Small producers of sauces, cosmetics and cleaning liquids fill bottles in batches and tighten the screw caps by hand. This is slow, tires the wrists and leaves some caps loose. They need a bench-top bottle capping machine. An operator stands filled bottles, with caps laid on loosely, at one end. The machine carries them through one at a time, tightens each cap and delivers the bottles at the other end.

Batches change several times a day. A new bottle or cap must need only resetting, with hand tools at most, and no exchanged parts. The height setting must stay put when the operator lets go. One emergency stop must cut all motors and release the air. The machine works indoors and is wiped down with damp cloths.

The maker plans 200 machines a year.

| Need | Target or limit |
|---|---|
| Output | up to 40 bottles a minute |
| Cap diameter | 20 to 60 mm |
| Tightening torque, 40 mm cap | adjustable, 1 to 3 N m |
| Bottle height with cap | 60 to 180 mm |
| Bottle width | 30 to 80 mm |
| Straight carrying length | at least 900 mm |
| Carrying speed | adjustable, at least 12 m/min at full speed |
| Bottles on the machine | 14 kg, also when queued |
| Hand force to set the height | at most 30 N |
| Space on the bench, without mains lead | 1,450 long, 800 deep, 1,250 mm high at the tallest setting |
| Mass | at most 90 kg |
| Mains | 220 V, at most 500 W for the motors |
| Compressed air | 0.4 to 0.6 MPa, 8 mm hose |
| Room temperature | 5 to 40 °C |

# The design

## What the cap asks for

A torque of 3 N m on a 40 mm cap is 150 N at its rim. I weigh the ways to apply it first, because the rest of the machine hangs on that choice.

| Choice | Taken | Alternative | Why it loses |
|---|---|---|---|
| Gripping the cap | four rubber wheels, closing in pairs | spinning chuck | it needs 40 mm of jaw opening while turning, or inserts for each cap, which the brief rules out |
| Limiting torque | wheels slip at a set air pressure | slip clutch on each spindle | four settings must agree; pressure is one knob |
| Driving the wheels | a motor riding on each pair | one fixed motor | its drive must follow two pairs that move 40 mm in opposite directions |
| Setting height | one central screw, two guide rods | a screw at each column | two screws 360 mm apart must be kept in step |

## Closing and slipping

Four wheels share the 150 N, 37.5 N each. With an assumed friction of 0.6, each must press with 62.5 N. On a 40 mm cap the pressing line lies 30° off the slide, so a pair needs 2 × 62.5 × 0.866 = 108 N. The wheels hang 146 mm below their slide rods. I estimate that the tilting costs 40% of the push, so the cylinder must give 180 N.

A 32 mm cylinder with a 12 mm through rod has 691 mm² and gives 276 N at 0.4 MPa. A 25 mm one with a 10 mm rod has 412 mm² and gives only 165 N. The 32 mm cylinder reaches 3 N m at about 0.26 MPa, so the closing line has its own regulator.

The wheels are 38 mm across. Fully closed, their centres lie 19.5 mm from the cap's axis both ways: 2 × (27.6 − 19) = 17.2 mm between tyres. Open, they clear 87 mm. A nut on the cylinder's tail rod limits the stroke.

Each motor turns two spindles through a 21-tooth pinion and 18-tooth gears, so both wheels turn the same way. At 173 rpm the wheels do 202 rpm, which spins a 40 mm cap 3.2 turns a second. At 2.7 N m a motor gives 2.7 × 18/21 / 2 / 0.019 = 61 N per tyre, or 4.9 N m on that cap. The tyres therefore slip before the motors stall in the wanted range.

The spindle's worst case is 0.6 MPa on a 20 mm cap, about 290 N per tyre. The bearing shoulder is 95 mm above mid-wheel: 290 × 95 / 331 mm³ = 83 MPa on the 15 mm journal. The shoulder's notch raises this to 190 MPa; quenched and tempered 42CrMo4 would last at 340 MPa there.

## Holding the bottle

Two twin-rod cylinders push acetal V jaws onto the body and centre it under the head. At 0.4 MPa each pushes with 251 N. The V of 75° wedges the body: with an assumed friction of 0.2 the jaws hold a 40 mm one with 2 × 0.2 × 251 × 0.02 / sin 37.5° = 3.3 N m. A V of 110° would hold only 2.5 N m, too little for a cap tightened to 3 N m. A pad on a ball bearing, pushed by its own small cylinder, steadies the cap and turns with it. Upstream, two gate fingers let one bottle through at a time. Gates, jaws and sensors all clamp to slotted rails, so they can be moved along the line.

## Carrying 14 kg past the gates

A queue drags twice: the chain on its strips and the bottles on the chain. With friction 0.2 this is 2 × 0.2 × 137 N, plus 5 N for the chain, about 60 N. A 40 W gear motor at 43 rpm drives a sprocket that moves 9.5 links of 38.1 mm per turn: 15.6 m/min. A tachogenerator lets the speed controller hold the dial's setting.

The straight run is 1,050 mm; the turns bring the length to 1,305 mm. The acetal loop is 2,705 mm long and grows roughly 9 mm over 35 K. The idler's axle can shift 10 mm either way, and jack screws push it outward. Low spacers carry the return run above the nuts on the bottom flanges. The motor sits on one side plate and the shaft's far bearing on the other, so that bearing is self-aligning.

## Raising the head

Two 40 × 80 columns and a bridge form a portal. An M14 × 2 screw turns in a bronze nut in the bridge and lifts a top plate, two 25 mm rods and the head. Its 2.9° lead angle is far below the friction angle, 8.5° at friction 0.15, so the head stays where it is left. Slit collars then clamp the rods.

I allow 25 kg for the head. Its overhang of 110 mm presses on both ends of the 50 mm bushes with 540 N, which at friction 0.15 adds 162 N to the 245 N: 407 N × 6.35 mm × 0.22 / 38 mm = 15 N at the handle. Two side rods keep the head from swinging.

## Materials and processes at 200 a year

No volume here repays casting tools, so the shapes suit plate, bar and profile. Mass decides for aluminium in the cabinet, conveyor, portal and head: with cabinet, side plates, cover and hatch in stainless steel the machine would weigh 93 kg.

Aluminium bends almost three times as far as steel. Two 10 mm plates, welded under the deck from front to back, therefore carry the conveyor and the portal. With 200 N at mid-span the narrower one sags 200 × 419³ / (48 × 69,000 × 9,333) = 0.5 mm; at 6 mm thick it would sag 2.2 mm. The head's overhang puts 13.5 N m on each column and twists the wider plate by 13,500 × 33 / (26,000 × 46,700) = 0.0004 rad, or 0.1 mm at the wheels. The conveyor's side plates are 155 mm deep, and 150 N at the end of their 476 mm overhang bends them 0.04 mm.

| Pieces | Material | Process and its demands |
|---|---|---|
| Cabinet, side plates, cover, hatch | aluminium 5052-H32 | laser-cut and bent; inside radius of one thickness; cabinet welded; anodised, with bare seats for the screws that carry the earth |
| Fingers, mounting plate | stainless 304 | laser-cut and bent; inside radius of one thickness |
| Bridge, carriage, head plates, slide blocks, presser bracket | aluminium 6061-T6 | milled, anodised; round inside corners, related bores in one set-up |
| Columns, mounting and guide rails | aluminium 6063-T6 | sawn profile; one constant section |
| Guide, lift and slide rods | hardened chromed shafting | cut, chamfered; end threads in the soft core where needed |
| Spindles, gears | 42CrMo4 | turned, keywayed; teeth hobbed |
| Lead screw, nut | stainless 304, phosphor bronze | rolled and turned; turned and tapped |
| Motor plates | S235 | laser-cut; motor seat and dowel holes in one set-up |
| Wear strips, rail faces | HDPE | sawn profile, one screw each so they can grow |
| Jaws, presser pad | acetal | milled, turned |
| Tyres | silicone | moulded onto the hubs |

Motors, cylinders, valves, chain, sprocket, bearings, bushes, rail brackets, knobs, feet and controls are bought.

## Building it up

1. Weld the cabinet; fit the panel controls and air regulators.
2. Build the conveyor with its mounting rails and bolt it to the deck.
3. Add gates, jaws, sensors and guide rails.
4. Stand the columns, lower guide supports and side rods.
5. Build the wheel units, slide them on their rods and complete the head.
6. Lower the head onto the side rods, then fit bridge, screw, top plate and handwheel.
7. Fit the cover and feet; pass valves and controls in through the rear hatch.

## Against the brief

| Target | Verdict |
|---|---|
| 40 bottles a minute | to be tested; 1.5 cap turns take 0.47 s of the 1.5 s cycle |
| Caps 20 to 60 mm | met: 17.2 to 87 mm |
| 1 to 3 N m | to be tested; calculated at up to 0.26 MPa |
| Height 60 to 180 mm | met: wheel undersides set from 43 to 193 mm above the chain |
| Width 30 to 80 mm | met: rails open 20 to 132 mm, jaws to 121 mm, and the gates set back for 80 mm |
| Straight run 900 mm | met: 1,050 mm |
| 12 m/min | met: 15.6 m/min |
| 14 kg, queued | to be tested; the motor's starting pull is estimated at 71 N against 60 N |
| 30 N at the handwheel | met by calculation: 15 N, collars open |
| Height stays set | met: self-locking screw |
| Bench space | met: 1,305 × 683 × 1,123 mm, within 1,450 × 800 × 1,250 mm |
| 90 kg | met by estimate: 72 kg, which leaves 18 kg for a guard, whose panels weigh about 9 kg as a 0.6 × 0.7 × 0.8 m box of 3 mm polycarbonate |
| 500 W | to be tested; 160 W at the shafts, about 370 W estimated intake |
| 0.4 to 0.6 MPa, 8 mm hose | to be tested; at 0.4 MPa the wheels reach 3 N m, and the jaws hold 3.3 N m on a 40 mm body at an assumed friction of 0.2. The grip must be tested on damp bottles, and the squeeze on thin ones |
| 5 to 40 °C, damp wiping | not met yet: the motor plates are blackened steel, which rusts when wiped damp, and must become stainless; the temperature range is to be tested |
| No exchanged parts | met: knobs, handwheel, hex keys, and a spanner for the stroke nuts |
| Emergency stop | to be tested; it breaks both poles, and the dump valve vents the air |

I accept these trade-offs, but neither the jaws' thin margin nor the missing guard:

- Full height travel takes 75 turns.
- At the lowest setting the wheels clear the lowered rails by only 1 mm.
- At 0.4 MPa the bare jaws hold about 3.3 N m on a 40 mm body, and less on narrower bottles: 2.5 N m at 30 mm. This stays open: if damp bottles turn in the test, the jaws need 25 mm cylinders instead of 20 mm ones.
- Round bodies over 40 mm bear on the edges of the V, not on its flanks.
- If the wheel regulator is left at line pressure, a 40 mm cap can see 4.9 N m.
- The conveyor drives from the infeed end, so the pull goes round the idler, and the jack screws need resetting as the chain wears.
- The wheels and jaws have no guard; that needs a risk assessment before sale. A clear guard must enclose head, jaws and gates, with a switch that cuts the motors and vents the air when it opens. Light curtains that let only bottles pass must do the same at its two openings, with the stopping time measured: an arm fits through, for which ISO 13857 asks 850 mm, and the conveyor ends about 500 mm past the jaws.

The model that follows doesn't have this guard yet. That holds up its release, because fingers are at risk.

design.py (build123d, millimetres) builds the pieces and their assembly, and ends with product, the parts list, where each made piece names the folder of its shop programs. Its other words: bodies: what moves as one, the first standing still; joins: how the copies of a body hold; joints: a tree, each at 0 in the pose drawn; stops: copies that meet at the end of a range; couples: gears, screws, belts and cables; cables: drawn only; order: each copy with the way it comes from, and how far; show: about six seconds of the product at work; carries: the load of its use; yearly: how many are made in a year; spec: the ratings, loads, sizes and flows of such a product. Part 1 of 3:

FILE: design.py
"""Tabletop four-wheel screw capper with a slat conveyor, bottle gates and a bottle clamp."""
from functools import cache
from math import acos, atan2, cos, degrees, pi, radians, sin, sqrt, tan

from build123d import *


UP, DOWN, FRONT, BACK, LEFT, RIGHT = (0, 0, 1), (0, 0, -1), (0, -1, 0), (0, 1, 0), (-1, 0, 0), (1, 0, 0)
ON, UNDER = (Align.CENTER, Align.CENTER, Align.MIN), (Align.CENTER, Align.CENTER, Align.MAX)
BOTH = (-1, 1)
PITCH = {3: 0.5, 4: 0.7, 5: 0.8, 6: 1, 8: 1.25, 12: 1.75, 14: 2, 16: 1.5}
CORE = {3: 2.5, 4: 3.3, 5: 4.2, 6: 5, 8: 6.8, 12: 10.2, 14: 12, 16: 14.5}
CLEAR = {3: 3.4, 4: 4.5, 5: 5.5, 6: 6.6, 8: 9}
HEAD = {4: 7, 5: 8.5, 6: 10, 8: 13}
WASHERS, CLINCH_HOLE = {4: 1.8, 5: 2.2, 6: 3.2}, {4: 5.4, 6: 8.7}
B696, B6002, B6200, B6201, B2202 = (6, 15, 5), (15, 32, 9), (10, 30, 9), (12, 32, 10), (15, 35, 14)
JOURNAL_FIT, SEAT_FIT, PLASTIC_FIT, BUSH_FIT = 0.01, 0.02, 0.08, 0.04  # interference: k5, N7, in plastics, r7 in H7
SLIP_FIT, ROD_CHAMFER, ROD_SEAT = 0.02, 0.5, 3  # H7 on a ground part; the rods' lead-in and the depth of their seats
SPINDLE_SEAT, SCREW_SEAT = round(B6002[1] + SLIP_FIT, 2), round(B6200[1] - SEAT_FIT, 2)

# Cabinet
CAB_W, CAB_FRONT, CAB_BACK, CAB_Z, DECK, SHEET = 600, -345, 215, 70, 270, 2
KNEE, SLOPE, LIP_Y = 142, 40, -206
SIDE_HOLE = (10, 220)
BAR_W, BAR_T, BAR_L = 70, 6, 552  # foot bars
BAR_X, CAB_Y = CAB_W / 2 - SHEET - BAR_W / 2, (CAB_FRONT + CAB_BACK) / 2
FOOT_X, FOOT_Y, COVER_X = 271, 247, 242
STIFFENER, BACKING = (140, 402, 10), (112, 402, 10)
SCREEN_X, SCREEN_S, BUTTON_S, BUTTON_X = -155, 90, 86, (21, 102, 190, 250)
BUSHING_Y, BUSHING_SCREW, BUSHING_FLANGE, BUSHING_WELL = 140, 26, 3.5, (36, 62)
DIN_X, DIN_Y, DIN_Z, DIN_L, VALVE_X, VALVE_Y = 52, 80, 155, 350, -180, 125  # the controls face the hatch
WIRE_BEND = 24  # radius of the wires at their terminals
HATCH_W, HATCH_H, HATCH_LAP = 470, 140, 20  # service opening in the back
G14, REGULATOR_NECK = (13.2, 1.34), 36  # G1/4 pipe thread and its pitch; M36 x 1.5 panel thread

# Conveyor
CONV_X, CONV_HALF, PLATE_T, PLATE_Z, PLATE_TOP, FLANGE = -34, 56, 3, 280, 435, 24
LINK, LINKS, SPROCKET_TEETH, CHAIN_W, BARREL = 38.1, 71, 19, 101.6, 10  # series 820 slat chain
CHAIN_R = LINK / 2 / sin(2 * pi / SPROCKET_TEETH)
SPAN = (LINKS - SPROCKET_TEETH / 2) / 2 * LINK
DRIVE_X, IDLER_X, AXLE_Z = CONV_X - SPAN / 2, CONV_X + SPAN / 2, 378
NOSE_X, NOSE_R, HEEL_X = 592, 60, 615
RUN, STRIP_T, STRIP_GAP, STRIP_LEAD, FLANGE_HOLE_Y = 1050, 5, 44, 45, 41
SUPPORT_X, SUPPORT = 210, (125, 176, 10)
RETURN_Z, RETURN_X = 296, (160, -230)  # spacers here carry the chain's return run over the nuts on the flanges
SPACERS = [(422, 404), (422, RETURN_Z), (110, 404), (-310, 404)] + [(x, RETURN_Z) for x in RETURN_X]
WHEEL_W, TENSIONER_T, AXLE_D, AXLE_L, TAKE_UP, HOUSING_T = 40, 22, 15, 141, 10, 9
BELT_MOTOR_OFFSET, BELT_MOTOR_BOLTS, BELT_MOTOR_L = 15, 94, 160  # 80 frame gear motor with its tachogenerator
MOTOR_KEYWAY, MOTOR_KEY, MOTOR_KEY_Z, DRIVE_END = (4, 6.8), 20, 39, 51  # DIN 6885 key 4 x 4
KEYWAY_END = MOTOR_KEY_Z - MOTOR_KEY / 2 - 2
BRACKET_X, BRACKET_SCREW_Z, BRACKET_IN, BRACKET_OUT = 394, (352, 386), 24, 58
RAIL_DROP, TONGUE = 30, 2  # the brackets go down on their slots for bottles of 50 to 90
RAIL_Z, RAIL_L, RAIL_H, RAIL_FACE, RAIL_WEB, RAIL_DEPTH, RAIL_SET = 505, 1270, 22, 10, 4, 10, 48
CROSS_ROD = CONV_HALF + BRACKET_OUT - RAIL_FACE - 2 * RAIL_WEB
RAIL_TRAVEL = CONV_HALF + BRACKET_IN - RAIL_FACE - RAIL_WEB - RAIL_DEPTH

# Gates, bottle clamp and sensors
PROFILE = 40
MOUNT_X, MOUNT_L, MOUNT_Z, MOUNT_SCREW_X = -74, 552, 348, (-290, 140)
SLOT_Z, MOUNT_FACE = MOUNT_Z + PROFILE / 2, CONV_HALF + PROFILE
GATE_X, SENSOR_X, SENSOR_Z = (-297, -175), (-236, -6), 460
UPRIGHT_T, SHELF_T = 10, 8
GATE_RISE, GATE_SLOTS, GATE_Y = 72, 13, 135
CLAMP_RISE, CLAMP_SLOTS, CLAMP_Y = 86, 25, 109  # the rear clamp mirrors the front one
TWIN, TWIN_STROKE, TWIN_NOSE = (62, 110, 25), 60, 11
FINGER_T, FINGER_H, FINGER_X, FINGER_TIP = 4, 16, -37, 105
JAW_W, JAW_H, JAW_FACE, JAW_WEB, VEE_W, VEE_ANGLE = 60, 17, 48.5, 12, 32, 75

# Portal and lift
PORTAL_X, COLUMN_Y, BRIDGE_Z, BRIDGE_T = 180, 180, 782, 25
BRIDGE_TOP = BRIDGE_Z + BRIDGE_T
GUIDE_X, GUIDE_D, GUIDE_LOW, GUIDE_SEAT, GUIDE_W, SLIDER_H = 119, 16, 514, 10, 37, 49
LIFT_Y, LIFT_D, LIFT_BUSH, COLLAR_H, LEVER_Y = 82, 25, 50, 19, -21
CARRIAGE_Z, CARRIAGE_T, TOP_Z, TOP_T = 660, 20, 925, 20
CARRIAGE_TOP, BASE_T = CARRIAGE_Z + CARRIAGE_T, 12
BASE_TOP = CARRIAGE_TOP + BASE_T
LEAD_D, LEAD_BLANK, LEAD_Z, LEAD_TIP, LEAD_JOURNAL = 14, 12.7, 630, 14, 48
LEAD_THREAD, PORT_THREAD, HANDWHEEL_R = TOP_Z - LEAD_Z - 10, 24, 4.98
HANDWHEEL_KEY_Z = TOP_Z + TOP_T + 10
RISE, DROP = BRIDGE_TOP - LIFT_BUSH - CARRIAGE_TOP, 73  # the wheels stay above the clamp and the lowered rails

# Capping head
HEAD_X, END_Y, END_T, SLIDE_Z, SLIDE_X, SLIDE_D = 70, 115, 12, 716, 48, 16
WHEEL_X, WHEEL_Y, WHEEL_Z, WHEEL_D, WHEEL_H = 19.5, 59.5, 560, 38, 20  # the wheels close to a circle of 17.2
HUB_D, HUB_FLANGE = 24, (30, 2)
CLOSE_STROKE, CLOSE_SET, CLOSE_L = 40, 27, 73
BLOCK_Z, BLOCK_H, BLOCK_IN, BLOCK_OUT, LIP, LIP_D = 694, 38, -18.5, 53.5, 3, 28
BOSS_H, END_PLAY, DOWEL, DOWEL_DEPTH = 32, 0.2, (5, 40), 8
CASE_Z, CASE_H, MOTOR_PLATE_T = BLOCK_Z + BLOCK_H, 26, 8
MOTOR_Z, GEAR_Z = CASE_Z + CASE_H + MOTOR_PLATE_T, CASE_Z - END_PLAY
LOWER_BEARING_Z, UPPER_BEARING_Z = BLOCK_Z - BOSS_H + LIP, GEAR_Z - B6201[2]
BEARING_GAP = UPPER_BEARING_Z - LOWER_BEARING_Z - B6002[2]
MODULE, GEAR_TEETH, PINION_TEETH, GEAR_W, GEAR_HUB, BACKLASH = 1.5, 18, 21, 12, 4, 0.12
PINION_Y = sqrt((MODULE * (GEAR_TEETH + PINION_TEETH) / 2) ** 2 - WHEEL_X ** 2)
MOTOR_OFFSET, MOTOR_BOLTS, MOTOR_PILOT = 18, 104, 36  # 90 frame gear motor
SPINDLE_Z, SPINDLE_D, SEAT_D, SEAT_L, KEY, KEY_DEPTH = WHEEL_Z + WHEEL_H, 20, 10, 13.5, (10, 3), 1.8
KEY_X, KEY_Z = SEAT_D / 2 - KEY_DEPTH, (-SEAT_L / 2, GEAR_Z - SPINDLE_Z + 8)
PRESSER_Z, PRESSER_STROKE, PRESSER_NOSE, PRESSER_T = 836, 25, 16, 10
POST_X, POST_T, POST_SLOTS, PRESSER_RAISE = -72, 12, 7, 32
PAD_Z, PAD_H, PRESSER_D, PRESSER_ROD = 590, 24, 10, 200
LIFT_SEAT, SLIDE_SEAT, DOWEL_SEAT, PILOT_SEAT = (round(d + SLIP_FIT, 2) for d in (LIFT_D, SLIDE_D, DOWEL[0], MOTOR_PILOT))
LIFT_ROD_THREAD, SLIDE_ROD_THREAD, SLIDE_ROD_RELIEF, SPACER_BORE = (8, 21), (6, 18), (CLEAR[6], 5), 15.2


def at(x, y, z, out=UP):
    """A place whose z axis points out of the face."""
    return Location(Plane((x, y, z), x_dir=BACK if out[0] else RIGHT, z_dir=out))


def each(outer, inner):
    return [a * b for a in outer for b in inner]


def sunk(places, depth):
    return each(places, [Pos(0, 0, -depth)])


def square(circle, x=0, y=0, z=0):
    """Four places on a bolt circle."""
    return [Pos(x, y, z) * place for place in PolarLocations(circle / 2, 4, 45, rotate=False).local_locations]


HALF_TURN = Rot(0, 0, 180)
SIDES = [Location(), HALF_TURN]
PANEL = Pos(0, CAB_FRONT + SHEET / 2, KNEE) * Rot(SLOPE, 0, 0) * Pos(0, 0, SHEET / 2)
SCREEN = PANEL * Pos(SCREEN_X, SCREEN_S)
BUTTONS = [PANEL * Pos(x, BUTTON_S) for x in BUTTON_X]
BUSHINGS = [Pos(0, s * BUSHING_Y, DECK) for s in BOTH]
BUSHING_HOLES = [Pos(s * BUSHING_SCREW, 0) for s in BOTH]
CABINET_SIDE, AIR_SIDE = at(CAB_W / 2 - SHEET, 0, 0, RIGHT), at(-CAB_W / 2, 0, 0, RIGHT)
REGULATOR, WHEEL_REGULATOR = at(-CAB_W / 2, 100, 210, LEFT), at(-CAB_W / 2, -100, 200, LEFT)
REGULATOR_HOLES = [Pos(s * 50, 0) for s in BOTH]
GROMMET, GLAND, HATCH = REGULATOR * Pos(70, 0), at(-276, CAB_BACK, 200, BACK), at(0, CAB_BACK, 165, BACK)
HATCH_HOLES = GridLocations((HATCH_W + HATCH_LAP) / 2, HATCH_H + HATCH_LAP, 3, 2).local_locations
BARS = [Pos(0, CAB_Y, CAB_Z + SHEET) * side * Pos(BAR_X, 0) for side in SIDES]
FOOT_HOLES = [Pos(FOOT_X - BAR_X, s * FOOT_Y) for s in BOTH]
COVER_HOLES = [at(COVER_X - BAR_X, s * 180, 0, DOWN) for s in BOTH]
EARTH_HOLE = Pos(0, -150, BAR_T)
DIN, VALVES = at(DIN_X, DIN_Y, DIN_Z, BACK), Pos(VALVE_X, VALVE_Y, CAB_Z + SHEET) * Rot(0, 0, 90)
DIN_HOLES = [Pos(s * 150, 0) for s in BOTH]
PLATE_HOLES = [Pos(DIN_X + s * 160, DIN_Y + 88, CAB_Z + SHEET) for s in BOTH]
VALVE_HOLES, SILENCERS = [Pos(s * 65, s * 20) for s in BOTH], [Pos(s * 30, 0) for s in BOTH]
VALVE_INLET = at(-71, 0, 11, LEFT)
COVER_NUTS = PLATE_HOLES + each([VALVES], VALVE_HOLES)
SUPPORTS = [side * Pos(SUPPORT_X, 0, DECK) for side in SIDES]
SUPPORT_HOLES = [Pos(a * 49, b * 73) for a in BOTH for b in BOTH]
CONVEYOR_HOLES = [Pos(0, s * FLANGE_HOLE_Y) for s in BOTH]
PORTS = [Pos(s * PROFILE / 2, 0) for s in BOTH]
COLUMN_HOLES = each([Pos(0, s * COLUMN_Y) for s in BOTH], PORTS)

TENSIONER_HOLES = [Pos(-67, -17), Pos(-67, 17), Pos(26, 0)]
JACK = at(-75, 0, 8, LEFT)  # keeps the chain taut: the sprocket is at the infeed, and pulls the top run round the idler
HOUSING = at(DRIVE_X, PLATE_T - CONV_HALF, AXLE_Z, BACK)
HOUSING_HOLES = PolarLocations(32, 3, 90).local_locations
BELT_MOTOR = at(DRIVE_X, CONV_HALF, AXLE_Z, BACK)
DRIVE = at(DRIVE_X, 0, AXLE_Z, BACK)
SHAFT_SCREW = at(12.5, 0, MOTOR_KEY_Z + 3, RIGHT)
IDLER = at(IDLER_X, 0, AXLE_Z, BACK)
RAIL_SIDES = [Pos(CONV_X, 0) * side for side in SIDES]
RAILS = [side * Pos(0, -RAIL_FACE - RAIL_WEB - out, RAIL_Z) for side, out in zip(RAIL_SIDES, (0, RAIL_SET))]
ROD_HOLES = [at(s * BRACKET_X, 0, 0, BACK) for s in BOTH]
FACE_HOLES = [at(s * 605, 0, 0, BACK) for s in BOTH]
BRACKETS = each(RAIL_SIDES, [Pos(s * BRACKET_X, -CONV_HALF) for s in BOTH])
BRACKET_HOLES = [at(0, 0, z, FRONT) for z in BRACKET_SCREW_Z]
KNOB = Pos(0, -(BRACKET_IN + BRACKET_OUT) / 2, RAIL_Z + 6)

GATES = [Pos(x, 0) for x in GATE_X]
HEAD_SIDES = [Pos(HEAD_X, 0) * side for side in SIDES]
ON_SLOT = at(0, -MOUNT_FACE, SLOT_Z, FRONT)
SHELVES = (each(GATES, [Pos(0, -MOUNT_FACE, SLOT_Z + GATE_RISE)])
           + each(HEAD_SIDES, [Pos(0, -MOUNT_FACE, SLOT_Z + CLAMP_RISE)]))
SHELF_HOLES = [Pos(s * 26, -UPRIGHT_T / 2) for s in BOTH]
TWINS = [place * Pos(0, MOUNT_FACE - y, SHELF_T) for place, y in zip(SHELVES, (GATE_Y, GATE_Y, CLAMP_Y, CLAMP_Y))]
TWIN_RODS = [twin * Pos(0, out) for twin, out in zip(TWINS, (0, TWIN_STROKE, 0, 0))]
TWIN_HOLES = [at(0, y, 0, DOWN) for y in (-35, -70)]
TWIN_PORTS = {s: [at(s * TWIN[0] / 2, y, TWIN[2] / 2, (s, 0, 0)) for y in (-12, -98)] for s in BOTH}
NOSE_HOLES = [at(s * 23, TWIN_NOSE, TWIN[2] / 2, BACK) for s in BOTH]
FINGERS = [TWIN_RODS[0] * Pos(0, 0, TWIN[2]) * Rot(0, 180, 0), TWIN_RODS[1]]  # face to face: one bottle, from 20 across
SENSOR_POSTS = [Pos(x, 0) * ON_SLOT for x in SENSOR_X]
SLOT_SCREWS = (each(each(GATES, [ON_SLOT]), [Pos(s * GATE_SLOTS, 0) for s in BOTH])
               + each(each(HEAD_SIDES, [ON_SLOT]), [Pos(s * CLAMP_SLOTS, 0) for s in BOTH]) + SENSOR_POSTS)

BRIDGE = Pos(PORTAL_X, 0, BRIDGE_Z)
LIFT_RODS = [Pos(0, s * LIFT_Y) for s in BOTH]
COLLAR_HOLES = [Rot(0, 0, a) * Pos(22.5, 0) for a in (110, 190)]
LEVER = at(14, LEVER_Y, COLLAR_H / 2, RIGHT)
NUT_HOLES = [Pos(0, s * 18.5) for s in BOTH]
GUIDE_SUPPORTS = ([Pos(GUIDE_X, s * COLUMN_Y, GUIDE_LOW) for s in BOTH]
                  + [Pos(GUIDE_X, s * COLUMN_Y, BRIDGE_Z) * Rot(180, 0, 0) for s in BOTH])
GUIDE_BACK = PORTAL_X - PROFILE - GUIDE_X
GUIDE_HOLE = at(GUIDE_BACK, 0, -18, LEFT)
SLIDERS = [Pos(GUIDE_X, 0, CARRIAGE_Z) * side * Pos(0, -COLUMN_Y) for side in SIDES]
SLIDER_HOLES = [Pos(s * 11, 24) for s in BOTH]
SLIDER_LOCK = at(0, 34, -38, BACK)  # this screw's tip stands under the bush and keeps it in
LIFT_STOPS = [at(PORTAL_X - PROFILE, s * COLUMN_Y, CARRIAGE_Z - SLIDER_H - DROP - HEAD[6] / 2, LEFT) for s in BOTH]

CARRIAGE, BASE = Pos(HEAD_X, 0, CARRIAGE_Z), Pos(HEAD_X, 0, CARRIAGE_TOP)
BASE_HOLES = [Pos(x, s * 92) for x in (41, 59) for s in BOTH]
END_PLATES = each(HEAD_SIDES, [at(0, -END_Y, SLIDE_Z, FRONT)])
END_HOLES = [at(s * 25, BASE_TOP - SLIDE_Z, END_T / 2, FRONT) for s in BOTH]
SLIDE_HOLES = [Pos(s * SLIDE_X, 0) for s in BOTH]
CLOSERS = [at(HEAD_X, s * (END_Y + END_T), SLIDE_Z, (0, s, 0)) for s in BOTH]
CLOSER_HOLES = square(48)
CLOSER_PORTS = [at(-23, 0, z, LEFT) for z in (12, 61)]
UNITS = [Pos(HEAD_X, 0) * side * Pos(0, WHEEL_Y) for side in reversed(SIDES)]
SPINDLE_HOLES = [Pos(s * WHEEL_X, 0) for s in BOTH]
CASE_HOLES = [Pos(s * 36, y) for s in BOTH for y in (-12.5, 44)]
DOWEL_HOLES = [Pos(s * 24, 44) for s in BOTH]
MOTOR_HOLES = square(MOTOR_BOLTS, 0, PINION_Y + MOTOR_OFFSET)
PINION = Pos(0, PINION_Y) * Rot(0, 0, 90)
POST = at(HEAD_X + POST_X - POST_T / 2, 0, BASE_TOP, RIGHT)
POST_HOLES = [at(s * 8, 0, POST_T / 2, FRONT) for s in BOTH]
PRESSER_HOLES = [at(POST_X + POST_T / 2, s * POST_SLOTS, -PRESSER_T / 2, LEFT) for s in BOTH]
ARM_HOLES = [at(x, 0, 0, DOWN) for x in (50, 66)]
PRESSER_PORTS = [at(-11, 0, z, LEFT) for z in (8, 71)]


def meshed(x):
    """A spindle, turned so that its gear's teeth lie in the pinion's gaps."""
    line = degrees(atan2(-PINION_Y, x))
    return Pos(x, 0) * Rot(0, 0, line + 180 + (180 - PINION_TEETH * (90 - line)) / GEAR_TEETH)


SPINDLES = each(UNITS, [meshed(s * WHEEL_X) for s in BOTH])


# Features

def post(d, start, end, places=(Location(),), mode=Mode.ADD):
    with Locations(*each(places, [Pos(0, 0, start)])):
        Cylinder(d / 2, end - start, align=ON, mode=mode)


def block(x0, x1, y0, y1, z0, z1, mode=Mode.ADD):
    with Locations((x0, y0, z0)):
        Box(x1 - x0, y1 - y0, z1 - z0, align=Align.MIN, mode=mode)


def drill(places, d, depth, top=0):
    post(d, top - depth, top, places, Mode.SUBTRACT)


def tap(places, m, depth, top=0):
    """A blind thread, its core hole three pitches deeper."""
    drill(places, m, depth, top)
    drill(places, CORE[m], depth + 3 * PITCH[m], top)


def ream(places, d, depth, top):
    """A blind reamed hole, drilled 3 deeper."""
    drill(places, d, depth, top)
    drill(places, d - 0.2, depth + 3, top)


def counterbore(places, m, depth, top, seat):
    drill(places, CLEAR[m], depth, top)
    drill(places, HEAD[m] + 1, seat, top)


def countersink(places, m, depth, top):
    drill(places, CLEAR[m], depth, top)
    with Locations(*sunk(places, -top)):
        Cone(m / 2, 1.12 * m, 0.62 * m, align=UNDER, mode=Mode.SUBTRACT)


def key_seats(*heights):
    """DIN 6885 keyways in a 10 mm shaft."""
    with BuildSketch(Plane.YZ.offset(KEY_X)) as seats:
        with Locations(*[(0, z) for z in heights]):
            SlotOverall(*KEY, rotation=90)
    return seats.sketch


def flipped(places):
    return each(places, [Rot(180, 0, 0)])


def behind(places, t):
    """The same places on the far side of a sheet."""
    return flipped(sunk(places, t))


def folded(points, t):
    """The section of a sheet whose middle runs through the points, bent to an inside radius of t."""
    with BuildSketch() as section:
        with BuildLine():
            FilletPolyline(*points, radius=1.5 * t)
        trace(line_width=t)
    return section.sketch


def turned(*corners):
    """A body of revolution from its (radius, z) corners."""
    with BuildPart() as p:
        with BuildSketch(Plane.XZ):
            Polygon(*corners, align=None)
        revolve(axis=Axis.Z)
    return p.part


@cache
def ring(bore, d, length):
    return turned((bore / 2, 0), (d / 2, 0), (d / 2, length), (bore / 2, length))

def rod(d, length, lead=0):
    """A rod, its ends chamfered by lead."""
    with BuildPart() as p:
        post(d, 0, length)
        if lead:
            chamfer(p.edges().filter_by(GeomType.CIRCLE), lead)
    return p.part


def tapped_rod(d, length, low, high, lead=0):
    """A rod with a (size, depth) thread in each end."""
    with BuildPart() as p:
        add(rod(d, length, lead))
        tap([at(0, 0, 0, DOWN)], *low)
        tap([at(0, 0, length)], *high)
    return p.part


# Cabinet

SHELL_LINE = [(CAB_FRONT + SHEET / 2, CAB_Z), (CAB_FRONT + SHEET / 2, KNEE),
              (LIP_Y, KNEE + (LIP_Y - CAB_FRONT - SHEET / 2) * tan(radians(SLOPE))), (LIP_Y, DECK - SHEET / 2),
              (CAB_BACK - SHEET / 2, DECK - SHEET / 2), (CAB_BACK - SHEET / 2, CAB_Z)]

def make_shell():
    with BuildPart() as p:
        with BuildSketch(Plane.YZ):
            add(folded(SHELL_LINE, SHEET))
        extrude(amount=CAB_W / 2, both=True)
        with Locations(SCREEN):
            Box(192, 138, 3 * SHEET, mode=Mode.SUBTRACT)
        drill(BUTTONS, 22.4, SHEET)
        drill(BUSHINGS, 34, SHEET)
        drill(each(BUSHINGS, BUSHING_HOLES), CLEAR[4], SHEET)
        drill(each([Pos(PORTAL_X, 0, DECK)], COLUMN_HOLES), CLEAR[8], SHEET)
        drill(each(SUPPORTS, SUPPORT_HOLES + CONVEYOR_HOLES), CLEAR[6], SHEET)
        drill([GLAND], 16.4, SHEET)
        with Locations(HATCH):
            Box(HATCH_W, HATCH_H, 3 * SHEET, mode=Mode.SUBTRACT)
        drill(each([HATCH], HATCH_HOLES), CLINCH_HOLE[4], SHEET)
    return p.part


def make_hatch():
    with BuildPart() as p:
        with BuildSketch():
            RectangleRounded(HATCH_W + 2 * HATCH_LAP, HATCH_H + 2 * HATCH_LAP, 5)
        extrude(amount=SHEET)
        drill(HATCH_HOLES, CLEAR[5], SHEET, SHEET)
    return p.part


def side_outline():
    with BuildSketch() as outline:
        with BuildLine():
            FilletPolyline(*SHELL_LINE, radius=1.5 * SHEET)
            Line(SHELL_LINE[-1], SHELL_LINE[0])
        make_face()
        add(folded(SHELL_LINE, SHEET), mode=Mode.SUBTRACT)
    return outline.sketch


def make_cabinet_side():
    with BuildPart() as p:
        extrude(side_outline(), SHEET, dir=UP)
        drill([Pos(*SIDE_HOLE)], 24, SHEET, SHEET)
    return p.part


def make_air_side():
    with BuildPart() as p:
        extrude(side_outline(), SHEET, dir=UP)
        for places, d in ((each([REGULATOR], REGULATOR_HOLES), CLEAR[5]), ([GROMMET], 12), ([WHEEL_REGULATOR], REGULATOR_NECK + 0.5)):
            drill(each([AIR_SIDE.inverse()], places), d, SHEET)
    return p.part


def make_foot_bar():
    with BuildPart() as p:
        Box(BAR_W, BAR_L, BAR_T, align=ON)
        drill(FOOT_HOLES, 12, BAR_T, BAR_T)
        drill(COVER_HOLES + [EARTH_HOLE], 5, BAR_T)
    return p.part


def make_backing_plate(size=BACKING):
    with BuildPart() as p:
        Box(*size, align=UNDER)
        drill(CONVEYOR_HOLES, CLEAR[6], STIFFENER[2])
        drill(SUPPORT_HOLES, 6, STIFFENER[2])
    return p.part


def make_stiffener():
    with BuildPart() as p:
        add(make_backing_plate(STIFFENER))
        drill(each([Pos(PORTAL_X - SUPPORT_X, 0)], COLUMN_HOLES), CLEAR[8], STIFFENER[2])
    return p.part


def make_cover():
    with BuildPart() as p:
        with Locations((0, CAB_Y, CAB_Z)):  # its corners are cut away to pass the feet
            Box(2 * COVER_X + 20, 2 * FOOT_Y - 84, SHEET, align=ON)
            Box(2 * FOOT_X - 84, BAR_L, SHEET, align=ON)
        drill(each(BARS, COVER_HOLES), CLEAR[5], SHEET, SHEET)
        drill(COVER_NUTS, CLINCH_HOLE[4], SHEET)
        drill(each([VALVES], SILENCERS), 14, SHEET)
    return p.part


def make_mounting_plate():
    """Carries the controls. With its two screws out it lifts over the sill and comes out through the hatch."""
    y, z = DIN_Y - SHEET / 2, CAB_Z + 1.5 * SHEET
    with BuildPart() as p:
        with BuildSketch(Plane.YZ.offset(DIN_X)):
            add(folded([(DIN_Y + 98, z), (y, z), (y, DIN_Z + 40)], SHEET))
        extrude(amount=DIN_L / 2, both=True)
        drill(PLATE_HOLES, CLEAR[4], SHEET, SHEET)
        drill(each([DIN], DIN_HOLES), CLEAR[4], SHEET)
    return p.part


def bushing_blank():
    return turned((14, -4), (16.8, -4), (16.8, 0), (34, 0), (34, 4), (33, 5), (18, 5), (18, 27), (17, 28), (15, 28), (14, 27))


def make_hose_bushing():
    with BuildPart() as p:
        add(bushing_blank())
        with Locations((0, 0, BUSHING_FLANGE)):  # the flange is sunk inside its rim
            add(ring(*BUSHING_WELL, 5), mode=Mode.SUBTRACT)
        drill(BUSHING_HOLES, CLEAR[4], 5, 5)
    return p.part


# Conveyor

def make_side_plate(s):
    """The front (s = -1) or rear (s = 1) cheek of the conveyor."""
    outside, mid, bend = s * CONV_HALF, s * (CONV_HALF - PLATE_T / 2), 2 * PLATE_T
    edge, out = s * (CONV_HALF - FLANGE), (0, s, 0)
    with BuildPart() as p:
        with BuildSketch(Plane.XZ.offset(-mid)):
            with Locations((CONV_X, 0)):
                with Locations((0, PLATE_TOP - NOSE_R)):
                    SlotCenterToCenter(2 * NOSE_X, 2 * NOSE_R)
                heel = Vector(HEEL_X - NOSE_X, PLATE_Z + bend - PLATE_TOP + NOSE_R)
                a = atan2(heel.Y, heel.X) + acos(NOSE_R / heel.length)
                x, z = NOSE_X + NOSE_R * cos(a), PLATE_TOP - NOSE_R + NOSE_R * sin(a)
                Polygon((-HEEL_X, PLATE_Z + bend), (HEEL_X, PLATE_Z + bend), (x, z), (-x, z), align=None)
                with Locations((0, PLATE_TOP)):
                    Rectangle(RUN, 2 * bend, mode=Mode.SUBTRACT)
                    with GridLocations(RUN + 4, 0, 2, 1):  # bend reliefs
                        SlotOverall(2 * bend + 8, 4, rotation=90, mode=Mode.SUBTRACT)
            if s < 0:
                with Locations((DRIVE_X, AXLE_Z)):
                    Circle(26.2, mode=Mode.SUBTRACT)
            with Locations((IDLER_X, AXLE_Z)):
                SlotCenterToCenter(2 * TAKE_UP, AXLE_D + 0.5, mode=Mode.SUBTRACT)
        extrude(amount=PLATE_T / 2, both=True)
        for z, inward, length in ((PLATE_TOP, -1, RUN), (PLATE_Z, 1, 2 * HEEL_X)):
            level = z + inward * PLATE_T / 2
            with BuildSketch(Plane.YZ.offset(CONV_X)):
                add(folded([(edge, level), (mid, level), (mid, z + inward * (bend + 1))], PLATE_T))
            extrude(amount=length / 2, both=True)
        on_face = lambda x, z: at(x, outside, z, out)
        drill([on_face(x, z) for x, z in SPACERS + [(x, SLOT_Z) for x in MOUNT_SCREW_X]], CLEAR[6], PLATE_T)
        drill([on_face(CONV_X + e * 620, 418) for e in BOTH], CLEAR[5], PLATE_T)
        drill([on_face(CONV_X + e * BRACKET_X, z) for e in BOTH for z in BRACKET_SCREW_Z], CLINCH_HOLE[6], PLATE_T)
        drill(each([on_face(IDLER_X, AXLE_Z)], TENSIONER_HOLES), CLEAR[5], PLATE_T)
        drill([Pos(CONV_X, s * FLANGE_HOLE_Y, PLATE_TOP)], 3, PLATE_T)
        drill([Pos(e * SUPPORT_X, s * FLANGE_HOLE_Y, PLATE_Z) for e in BOTH], CLINCH_HOLE[6], PLATE_T, PLATE_T)
        if s < 0:
            drill(each([HOUSING], HOUSING_HOLES), 3, PLATE_T)
        else:
            drill([BELT_MOTOR], 36, PLATE_T)
            drill(each([BELT_MOTOR], square(BELT_MOTOR_BOLTS, BELT_MOTOR_OFFSET)), CLEAR[5], PLATE_T)
    return p.part


def make_front_plate():
    return make_side_plate(-1)


def make_rear_plate():
    return make_side_plate(1)


def make_spacer():
    return tapped_rod(16, 2 * (CONV_HALF - PLATE_T), (6, 15), (6, 15))


def make_conveyor_foot():
    with BuildPart() as p:
        Box(*SUPPORT, align=ON)
        drill(SUPPORT_HOLES + CONVEYOR_HOLES, CLEAR[6], SUPPORT[2], SUPPORT[2])
    return p.part


def strip_profile():
    """Guides the chain's hinges. It hooks round the flange and has one screw, so that it can grow when warm."""
    outer, inner = FLANGE_HOLE_Y - CONV_HALF, FLANGE_HOLE_Y - STRIP_GAP / 2
    throat, under = outer + FLANGE + 0.5, -PLATE_T - 0.5
    with BuildPart() as p:
        with BuildSketch(Plane.YZ):
            Polygon((outer, 0), (throat, 0), (throat, under), (throat - 6, under), (throat - 6, under - 3), (inner, under - 3),
                    (inner, STRIP_T), (outer, STRIP_T), align=None)
        extrude(amount=RUN / 2, both=True)
    return p.part


STRIP_SLOPE = tan(radians(STRIP_LEAD))
STRIP_END = RUN / 2 - (CONV_HALF - FLANGE_HOLE_Y) * STRIP_SLOPE


def make_wear_strip():
    with BuildPart() as p:
        add(strip_profile())
        for s in BOTH:  # the ends slope up and in: a lead-in for slats and hinges
            split(bisect_by=Plane((s * STRIP_END, 0, 0), z_dir=(s, STRIP_SLOPE, STRIP_SLOPE)), keep=Keep.BOTTOM)
        countersink([Location()], 3, STRIP_T, STRIP_T)
    return p.part


def make_bearing_housing():
    """Its 2202 self-aligning bearing lets the drive shaft follow the gear motor on the other cheek."""
    seat, floor = (B2202[1] - SEAT_FIT) / 2, B2202[2] - 5
    with BuildPart() as p:
        add(turned((seat, -5), (25.5, -5), (26, -4.5), (26, 0), (38, 0), (38, HOUSING_T), (24, HOUSING_T), (24, floor + 3),
                   (15, floor + 3), (15, floor), (seat, floor)))
        drill(HOUSING_HOLES, CLEAR[3], HOUSING_T, HOUSING_T)
    return p.part


def make_drive_shaft():
    r, shoulder = (B2202[0] + JOURNAL_FIT) / 2, B2202[2] - 58
    with BuildPart() as p:
        add(turned((0, -58), (7, -58), (r, -57.5), (r, shoulder), (10, shoulder), (10, shoulder + 4), (12.5, shoulder + 4),
                   (12.5, DRIVE_END), (0, DRIVE_END)))
        ream([Location()], 10, 30, DRIVE_END)
        block(0, MOTOR_KEYWAY[1], -MOTOR_KEYWAY[0] / 2, MOTOR_KEYWAY[0] / 2, KEYWAY_END, DRIVE_END, Mode.SUBTRACT)
        drill([at(12.5, 0, KEYWAY_END - 1, RIGHT)], 6, 12.5)  # the slotting tool runs out here
        drill([SHAFT_SCREW], 4, 12.5)  # this screw bears on the motor's key
        with BuildSketch(Plane.YZ.offset(8.5)):  # DIN 6885 keyway
            SlotOverall(28, 8, rotation=90)
        extrude(amount=4, mode=Mode.SUBTRACT)
    return p.part


def make_idler():
    """Aluminium, which keeps its grip on the bearings when warm."""
    r, w, seat = CHAIN_R - BARREL / 2, WHEEL_W / 2, (B6002[1] - SEAT_FIT) / 2
    half = [(14, w - 9), (seat, w - 9), (seat, w), (r - 1, w), (r, w - 1)]  # seats for 6002 bearings
    return turned(*[(x, -z) for x, z in half], *reversed(half))


def make_idler_axle():
    return rod(AXLE_D, AXLE_L, ROD_CHAMFER)


def make_axle_sleeve():
    return ring(16, 20, CONV_HALF - PLATE_T - WHEEL_W / 2 - 0.3)


def make_tensioner():
    with BuildPart() as p:
        with BuildSketch():
            with Locations((-75, 0)):
                Rectangle(83, 50, align=(Align.MIN, Align.CENTER))
            with Locations((8, 0)):
                Circle(25)
        extrude(amount=TENSIONER_T)
        with BuildSketch():  # the axle's track
            SlotCenterPoint((-19, 0), (TAKE_UP, 0), AXLE_D + 0.2)
        extrude(amount=15, mode=Mode.SUBTRACT)
        counterbore(TENSIONER_HOLES, 5, TENSIONER_T, TENSIONER_T, 5)
        drill([JACK], 6, 27)
        drill([at(-44, 25, 8, BACK)], 7, 50)
    return p.part


def make_cross_rod():
    return tapped_rod(12, CROSS_ROD, (4, 10), (8, 14))


def dovetail(play):
    return [(TONGUE, 6.5 + play), (TONGUE - 0.4, 6.5 + play), (0.4, 5 + play), (0, 5 + play)]


def make_guide_rail():
    h, w, d = RAIL_H / 2, RAIL_WEB, RAIL_DEPTH
    half = [*dovetail(0), (0, h), (-d, h), (-d, 6.5), (2 - d, 6.5), (2 - d, h - 2.5), (-w, h - 2.5)]
    with BuildPart() as p:
        with BuildSketch(Plane.YZ):
            Polygon(*half, *[(y, -z) for y, z in reversed(half)], align=None)
        extrude(amount=RAIL_L / 2, both=True)
        countersink(ROD_HOLES, 4, w + TONGUE, TONGUE)
        drill(FACE_HOLES, 3, w + TONGUE, TONGUE)
    return p.part


def make_rail_face():
    """Slides on the rail's dovetail and has one screw, so that it can grow when warm."""
    half = [*dovetail(0.3), (0, RAIL_H / 2), (RAIL_WEB, RAIL_H / 2)]
    with BuildPart() as p:
        with BuildSketch(Plane.YZ):
            Polygon(*[(y, -z) for y, z in half], *reversed(half), align=None)
        extrude(amount=RAIL_L / 2, both=True)
        countersink(FACE_HOLES[:1], 3, RAIL_WEB - TONGUE, RAIL_WEB)
    return p.part


# Gates, bottle clamp and sensors

def slotted_profile(length):
    """A 40 x 80 profile with 8 mm slots."""
    slot = [(4.1, 0), (4.1, -4), (9.5, -4), (9.5, -7), (4.5, -12)]
    with BuildPart() as p:
        with BuildSketch() as section:
            RectangleRounded(2 * PROFILE, PROFILE, 2)
            faces = [Pos(x, 0) * Rot(0, 0, a) * Pos(0, PROFILE / 2)
                     for x, end in ((-PROFILE / 2, 90), (PROFILE / 2, -90)) for a in (0, 180, end)]
            with Locations(*faces):
                Polygon(*[(-x, y) for x, y in slot], *reversed(slot), align=None, mode=Mode.SUBTRACT)
            RectangleRounded(15, 33, 2, mode=Mode.SUBTRACT)
            with Locations(*PORTS):
                Circle(CORE[8] / 2, mode=Mode.SUBTRACT)
        extrude(amount=length)
    return p.part


def make_mounting_rail():
    return slotted_profile(MOUNT_L)


def upright(rise, slots):
    with BuildPart() as p:
        block(-35, 35, -28, rise, 0, UPRIGHT_T)
        with BuildSketch():
            with Locations((-slots, 2), (slots, 2)):
                SlotOverall(48, CLEAR[6], rotation=90)
        extrude(amount=UPRIGHT_T, mode=Mode.SUBTRACT)
        tap(each([at(0, rise, 0, BACK)], SHELF_HOLES), 5, 14)
    return p.part


def make_gate_upright():
    return upright(GATE_RISE, GATE_SLOTS)


def make_clamp_upright():
    """Its slots set the jaw from 2 to 19 above the chain, under the lowered rails, up to 32 to 49 for tall bottles."""
    return upright(CLAMP_RISE, CLAMP_SLOTS)


def shelf(length):
    with BuildPart() as p:
        block(-33, 33, -length, 4, 0, SHELF_T)
        with BuildSketch():  # the cylinder is set back on this slot for wider bottles
            with Locations((0, -38)):
                SlotOverall(length - 43, CLEAR[5], rotation=-90, align=(Align.MIN, Align.CENTER))
        extrude(amount=SHELF_T, mode=Mode.SUBTRACT)
        countersink(SHELF_HOLES, 5, SHELF_T, SHELF_T)
    return p.part


def make_gate_shelf():
    """Set right back, the finger lets a bottle of 120 pass."""
    return shelf(149)


def make_clamp_shelf():
    """The jaws end their stroke on the bottle, and so centre it, from 26 to 85 across; up to 120 the rails centre it."""
    return shelf(132)


def make_gate_finger():
    y = TWIN_NOSE + FINGER_T / 2
    with BuildPart() as p:
        with BuildSketch(Plane.XY.offset(TWIN[2] / 2)):
            add(folded([(30, y), (FINGER_X, y), (FINGER_X, FINGER_TIP)], FINGER_T))
        extrude(amount=FINGER_H / 2, both=True)
        drill(NOSE_HOLES, CLEAR[4], FINGER_T, FINGER_T)
    return p.part


def make_jaw():
    """The bottle slides to the middle of the V on bare acetal. At friction 0.2 and 0.6 MPa the jaws hold a 30 mm bottle with 3.7 N m."""
    apex = JAW_FACE - VEE_W / 2 / tan(radians(VEE_ANGLE / 2))
    with BuildPart() as p:
        with BuildSketch(Plane.XY.offset(1)) as plan:
            half = [(JAW_W / 2, TWIN_NOSE), (JAW_W / 2, JAW_FACE), (VEE_W / 2, JAW_FACE)]
            Polygon(*half, (0, apex), *[(-x, y) for x, y in reversed(half)], align=None)
            fillet(plan.vertices().filter_by_position(Axis.X, -1, 1), 7)
        extrude(amount=JAW_H)
        counterbore(NOSE_HOLES, 4, JAW_FACE - TWIN_NOSE, JAW_FACE - TWIN_NOSE, JAW_FACE - TWIN_NOSE - JAW_WEB)
    return p.part


def make_sensor_post():
    eye = SENSOR_Z - SLOT_Z
    with BuildPart() as p:
        block(-12, 12, -58, eye + 10, 0, UPRIGHT_T)
        with BuildSketch():
            with Locations((0, 10)):
                SlotOverall(122, CLEAR[6], rotation=90)
        extrude(amount=UPRIGHT_T, mode=Mode.SUBTRACT)
        drill([Pos(0, eye)], 8.2, UPRIGHT_T, UPRIGHT_T)
        drill([at(0, eye + 10, UPRIGHT_T / 2, BACK)], 4, 10)
    return p.part


# Portal and lift

def make_column():
    with BuildPart() as p:
        add(slotted_profile(BRIDGE_Z - DECK))
        drill(PORTS, 8, PORT_THREAD, BRIDGE_Z - DECK)
        drill(flipped(PORTS), 8, PORT_THREAD)
    return p.part


def make_bridge():
    with BuildPart() as p:
        Box(2 * PROFILE, 2 * COLUMN_Y + PROFILE, BRIDGE_T, align=ON)
        countersink(COLUMN_HOLES, 8, BRIDGE_T, BRIDGE_T)
        drill(LIFT_RODS, 35, BRIDGE_T, BRIDGE_T)
        tap(each(LIFT_RODS, COLLAR_HOLES), 5, 13, BRIDGE_T)
        drill([Location()], 28.2, BRIDGE_T, BRIDGE_T)
        drill([Location()], 48.4, 6, BRIDGE_T)
        tap(NUT_HOLES, 4, 12, BRIDGE_T - 6)
        tap([BRIDGE.inverse() * support * GUIDE_HOLE for support in GUIDE_SUPPORTS[2:]], 6, 9.5)
    return p.part

def make_guide_support():
    with BuildPart() as p:
        block(GUIDE_BACK - GUIDE_W, GUIDE_BACK, -PROFILE / 2, PROFILE / 2, -BRIDGE_T, 0)
        drill([Location()], GUIDE_D + 0.1, GUIDE_SEAT)
        counterbore([GUIDE_HOLE], 6, GUIDE_W, GUIDE_W, 10)
    return p.part

def make_guide_rod():
    return rod(GUIDE_D, BRIDGE_Z - GUIDE_LOW + 2 * GUIDE_SEAT, ROD_CHAMFER)


def make_slider():
    with BuildPart() as p:
        block(-19, 19, -18, 34, -SLIDER_H, 0)
        drill([Location()], 20, SLIDER_H)
        tap(SLIDER_HOLES, 6, 17)
        drill([SLIDER_LOCK], 6, 34)
    return p.part


def make_lift_rod():
    return tapped_rod(LIFT_D, TOP_Z - CARRIAGE_TOP + 2 * ROD_SEAT, LIFT_ROD_THREAD, LIFT_ROD_THREAD, ROD_CHAMFER)


def make_clamp_collar():
    with BuildPart() as p:
        with BuildSketch():
            Circle(30)
            Circle(LIFT_D / 2 + 0.03, mode=Mode.SUBTRACT)
            Rectangle(4.5, 30, align=(Align.CENTER, Align.MAX), mode=Mode.SUBTRACT)
            with Locations((34, -32)):
                RectangleRounded(40, 40, 3, mode=Mode.SUBTRACT)
        extrude(amount=COLLAR_H)
        counterbore(COLLAR_HOLES, 5, COLLAR_H, COLLAR_H, 5.5)
        drill([LEVER], CLEAR[6], 14)
        drill([LEVER], 6, 40)
    return p.part


def make_top_plate():
    with BuildPart() as p:
        with BuildSketch():
            RectangleRounded(44, 208, 6)
        extrude(amount=TOP_T)
        counterbore(LIFT_RODS, 8, TOP_T, TOP_T, 8.5)
        drill(flipped(LIFT_RODS), LIFT_SEAT, ROD_SEAT)
        drill([Location()], 22, TOP_T, TOP_T)
        drill([at(0, 0, 0, DOWN)], SCREW_SEAT, 9)  # seat for a 6200 bearing
    return p.part


def make_lead_screw():
    r, blank, shoulder = LEAD_D / 2, LEAD_BLANK / 2, TOP_Z - LEAD_Z
    top, journal = shoulder + LEAD_JOURNAL, (B6200[0] + JOURNAL_FIT) / 2
    with BuildPart() as p:
        add(turned((0, 0), (4.5, 0), (5, 0.5), (5, LEAD_TIP), (r, LEAD_TIP), (r, LEAD_THREAD), (blank, LEAD_THREAD),
                   (blank, shoulder), (journal, shoulder), (journal, shoulder + 10), (HANDWHEEL_R, shoulder + 11),
                   (HANDWHEEL_R, top - 0.5), (4.5, top), (0, top)))
        extrude(key_seats(HANDWHEEL_KEY_Z - LEAD_Z), KEY_DEPTH, mode=Mode.SUBTRACT)
    return p.part


def make_lead_nut():
    with BuildPart() as p:
        add(turned((LEAD_D / 2, 0), (14, 0), (14, BRIDGE_T - 6), (24, BRIDGE_T - 6), (24, BRIDGE_T), (LEAD_D / 2, BRIDGE_T)))
        countersink(NUT_HOLES, 4, 6, BRIDGE_T)
    return p.part


def make_screw_cap():
    with BuildPart() as p:
        post(18, -8, LEAD_TIP)
        fillet(p.edges().sort_by(Axis.Z)[0], 6)
        drill([Location()], 10.1, LEAD_TIP + 1, LEAD_TIP)
        drill([at(9, 0, 6, RIGHT)], 4, 9)
    return p.part


# Capping head

def window():
    """The wheel units' bosses slide in this opening."""
    with BuildSketch() as opening:
        RectangleRounded(80, 160, 8)
    return opening.sketch


def make_carriage():
    ear, tail = GUIDE_X - HEAD_X, PORTAL_X - HEAD_X
    half = [(ear - 18, 166), (ear + 19, 166), (ear + 19, 105), (tail + 31, 105)]
    with BuildPart() as p:
        with BuildSketch() as plan:
            Polygon(*[(x, -y) for x, y in half], *reversed(half), align=None)
            fillet([v for v in plan.vertices() if (round(v.X), round(abs(v.Y))) == half[2]], 7)
            add(window(), mode=Mode.SUBTRACT)
        extrude(amount=CARRIAGE_T)
        drill([Pos(tail, 0)], 20, CARRIAGE_T, CARRIAGE_T)
        drill(each([Pos(tail, 0)], LIFT_RODS), CLEAR[8], CARRIAGE_T, CARRIAGE_T)
        drill(each([Pos(tail, 0)], LIFT_RODS), LIFT_SEAT, ROD_SEAT, CARRIAGE_T)
        tap(ARM_HOLES, 5, 12)
        drill(BASE_HOLES, CLEAR[6], CARRIAGE_T, CARRIAGE_T)
        drill(each([CARRIAGE.inverse()], each(SLIDERS, SLIDER_HOLES)), CLEAR[6], CARRIAGE_T, CARRIAGE_T)
    return p.part


def make_head_base():
    with BuildPart() as p:
        block(POST_X - POST_T / 2, GUIDE_X - HEAD_X + 18, -END_Y - END_T, END_Y + END_T, 0, BASE_T)
        extrude(window(), BASE_T, dir=UP, mode=Mode.SUBTRACT)
        drill(BASE_HOLES, 6, BASE_T, BASE_T)
        drill(each([BASE.inverse() * POST], POST_HOLES), CLEAR[6], BASE_T, BASE_T)
        drill(each([BASE.inverse()], each(END_PLATES, END_HOLES)), CLEAR[6], BASE_T, BASE_T)
    return p.part


def make_end_plate():
    with BuildPart() as p:
        block(-60, 60, BASE_TOP - SLIDE_Z, 26, 0, END_T)
        counterbore(SLIDE_HOLES, 6, END_T, END_T, 5)
        drill(flipped(SLIDE_HOLES), SLIDE_SEAT, ROD_SEAT)
        drill([Location()], 15, END_T, END_T)
        drill(CLOSER_HOLES, 5, END_T, END_T)
        tap(END_HOLES, 6, 15)
    return p.part


def make_slide_rod():
    """Its threads start below a relief, so that the screws stretch over 1.5 diameters and stay tight."""
    length = 2 * (END_Y + ROD_SEAT)
    with BuildPart() as p:
        add(tapped_rod(SLIDE_D, length, SLIDE_ROD_THREAD, SLIDE_ROD_THREAD, ROD_CHAMFER))
        drill([at(0, 0, 0, DOWN), at(0, 0, length)], *SLIDE_ROD_RELIEF)
    return p.part


def unit_plan(width, out, corner=2):
    """The outline of a wheel unit's plates, notched for the presser rod."""
    with BuildSketch() as plan:
        with Locations((0, BLOCK_IN)):
            RectangleRounded(width, out - BLOCK_IN, corner, align=(Align.CENTER, Align.MIN))
            Circle(8.5, mode=Mode.SUBTRACT)
    return plan.sketch


def make_slide_block():
    axis, height = SLIDE_Z - BLOCK_Z, BLOCK_H + BOSS_H
    with BuildPart() as p:
        extrude(unit_plan(124, BLOCK_OUT), BLOCK_H, dir=UP)
        extrude(unit_plan(2 * (WHEEL_X - BLOCK_IN), -BLOCK_IN, 10), BOSS_H, dir=DOWN)  # holds the lower bearings
        drill(SPINDLE_HOLES, SPINDLE_SEAT, height - LIP, BLOCK_H)  # the spindles slide in with their bearings
        drill(SPINDLE_HOLES, LIP_D, height, BLOCK_H)
        drill(each([at(0, BLOCK_OUT, axis, BACK)], SLIDE_HOLES), 20, BLOCK_OUT - BLOCK_IN)
        tap([at(0, BLOCK_OUT, axis, BACK)], 8, 14)
        tap(CASE_HOLES, 4, 8, BLOCK_H)
        ream(DOWEL_HOLES, DOWEL[0], DOWEL_DEPTH, BLOCK_H)
    return p.part


def make_gear_case():
    with BuildPart() as p:
        extrude(unit_plan(84, BLOCK_OUT), CASE_H, dir=UP)
        drill(SPINDLE_HOLES, MODULE * (GEAR_TEETH + 2) + 2, CASE_H - LIP, CASE_H)
        drill([PINION], MODULE * (PINION_TEETH + 2) + 2, CASE_H - LIP, CASE_H)
        drill(SPINDLE_HOLES, LIP_D, LIP, LIP)
        drill([PINION], 18, LIP, LIP)  # clears the motor shaft's end
        drill(CASE_HOLES, CLEAR[4], CASE_H, CASE_H)
        drill(DOWEL_HOLES, DOWEL_SEAT, CASE_H, CASE_H)
    return p.part


def make_motor_plate(pilot=PILOT_SEAT):
    """The dowels and the seat of the motor's pilot set the gears' centres; the pinion passes through that seat."""
    with BuildPart() as p:
        extrude(unit_plan(96, 88), MOTOR_PLATE_T, dir=UP)
        drill([PINION], pilot, MOTOR_PLATE_T, MOTOR_PLATE_T)
        drill(DOWEL_HOLES, DOWEL_SEAT, MOTOR_PLATE_T, MOTOR_PLATE_T)
        drill(MOTOR_HOLES, 6, MOTOR_PLATE_T, MOTOR_PLATE_T)
        countersink(CASE_HOLES, 4, MOTOR_PLATE_T, MOTOR_PLATE_T)
    return p.part


def make_spindle():
    """Quenched and tempered bar. 0.6 MPa on a 20 mm cap bends the 15 mm journal with 83 MPa:
    190 MPa in the shoulder's notch, where 340 would last. Each bearing is pressed on over its own width only."""
    r, seat, top = SPINDLE_D / 2, SEAT_D / 2, GEAR_Z + GEAR_HUB + GEAR_W - 0.5 - SPINDLE_Z
    large, small, body = (B6002[0] + JOURNAL_FIT) / 2, (B6201[0] + JOURNAL_FIT) / 2, B6002[0] / 2 - 0.2
    lower, upper = LOWER_BEARING_Z - SPINDLE_Z, UPPER_BEARING_Z - SPINDLE_Z
    with BuildPart() as p:
        add(turned((0, -SEAT_L), (seat - 0.5, -SEAT_L), (seat, 0.5 - SEAT_L), (seat, 0), (r, 0), (r, lower),
                   (large, lower), (large, lower + B6002[2]), (body, lower + B6002[2] + 1), (body, upper - 1),
                   (small, upper - 1), (small, upper + B6201[2] - 1), (small - 0.3, upper + B6201[2] - 0.2),
                   (seat, upper + B6201[2] - 0.2), (seat, top - 0.5), (seat - 0.5, top), (0, top)))
        tap([at(0, 0, top), at(0, 0, -SEAT_L, DOWN)], 4, 10)
        extrude(key_seats(*KEY_Z), KEY_DEPTH, mode=Mode.SUBTRACT)
    return p.part


def make_bearing_spacer():  # between the inner rings
    return ring(SPACER_BORE, 18.4, BEARING_GAP)


def make_bearing_sleeve():  # between the outer rings
    return ring(LIP_D, B6002[1] - 0.2, BEARING_GAP)


def gear_outline(teeth):
    """Involute teeth of 20 degrees, the first on the x axis."""
    pitch = MODULE * teeth / 2
    base, root, tip = pitch * cos(radians(20)), pitch - 1.25 * MODULE, pitch + MODULE
    involute = lambda r: tan(acos(base / r)) - acos(base / r)
    half = lambda r: (pi * MODULE / 2 - BACKLASH) / (2 * pitch) + involute(pitch) - involute(max(r, base))
    radii = [base + (tip - base) * k / 5 for k in range(6)]
    flank = lambda s: [(r * cos(half(r)), s * r * sin(half(r))) for r in radii]
    foot = lambda s: ((root - 0.5) * cos(half(base)), s * (root - 0.5) * sin(half(base)))
    with BuildSketch() as tooth:
        with BuildLine():
            for s in BOTH:
                Spline(*flank(s))
            ThreePointArc(flank(-1)[-1], (tip, 0), flank(1)[-1])
            Polyline(flank(1)[0], foot(1), foot(-1), flank(-1)[0])
        make_face()
    with BuildSketch() as outline:
        Circle(root)
        with PolarLocations(0, teeth):
            add(tooth.sketch)
    return outline.sketch


GEAR_KEYWAY, PINION_KEYWAY = (3, 6.4), (4.1, 7.8)  # for DIN 6885 keys of 3 and 4: width, and depth from the axis


def keyed_bore(d, keyway, start, end):
    drill([Location()], d, end - start, end)
    block(0, keyway[1], -keyway[0] / 2, keyway[0] / 2, start, end, Mode.SUBTRACT)


def make_spindle_gear():
    with BuildPart() as p:
        extrude(Pos(0, 0, GEAR_HUB) * gear_outline(GEAR_TEETH), GEAR_W, dir=UP)
        post(16, 0, GEAR_HUB)
        keyed_bore(SEAT_D, GEAR_KEYWAY, 0, GEAR_HUB + GEAR_W)
    return p.part


PINION_SCREW = at(0, 12, GEAR_W + 5, BACK)


def make_pinion():
    with BuildPart() as p:
        extrude(gear_outline(PINION_TEETH), GEAR_W, dir=UP)
        post(24, GEAR_W, GEAR_W + 10)
        keyed_bore(12, PINION_KEYWAY, 0, GEAR_W + 10)
        drill([PINION_SCREW], 4, 12)
    return p.part


def make_wheel_hub():
    with BuildPart() as p:
        post(HUB_D, 0, WHEEL_H)  # knurled and primed: the tyre is bonded to it
        post(HUB_FLANGE[0], 0, HUB_FLANGE[1])  # carries the tyre as the cap drags it down
        keyed_bore(SEAT_D, GEAR_KEYWAY, 0, WHEEL_H)
        drill([at(0, 0, 0, DOWN)], 15, 6)
    return p.part


def make_tyre():
    with BuildPart() as p:
        post(WHEEL_D, 0, WHEEL_H)
        fillet(p.edges().filter_by(GeomType.CIRCLE), 2)
        drill([Location()], HUB_D, WHEEL_H, WHEEL_H)
        drill([at(0, 0, 0, DOWN)], *HUB_FLANGE)
    return p.part
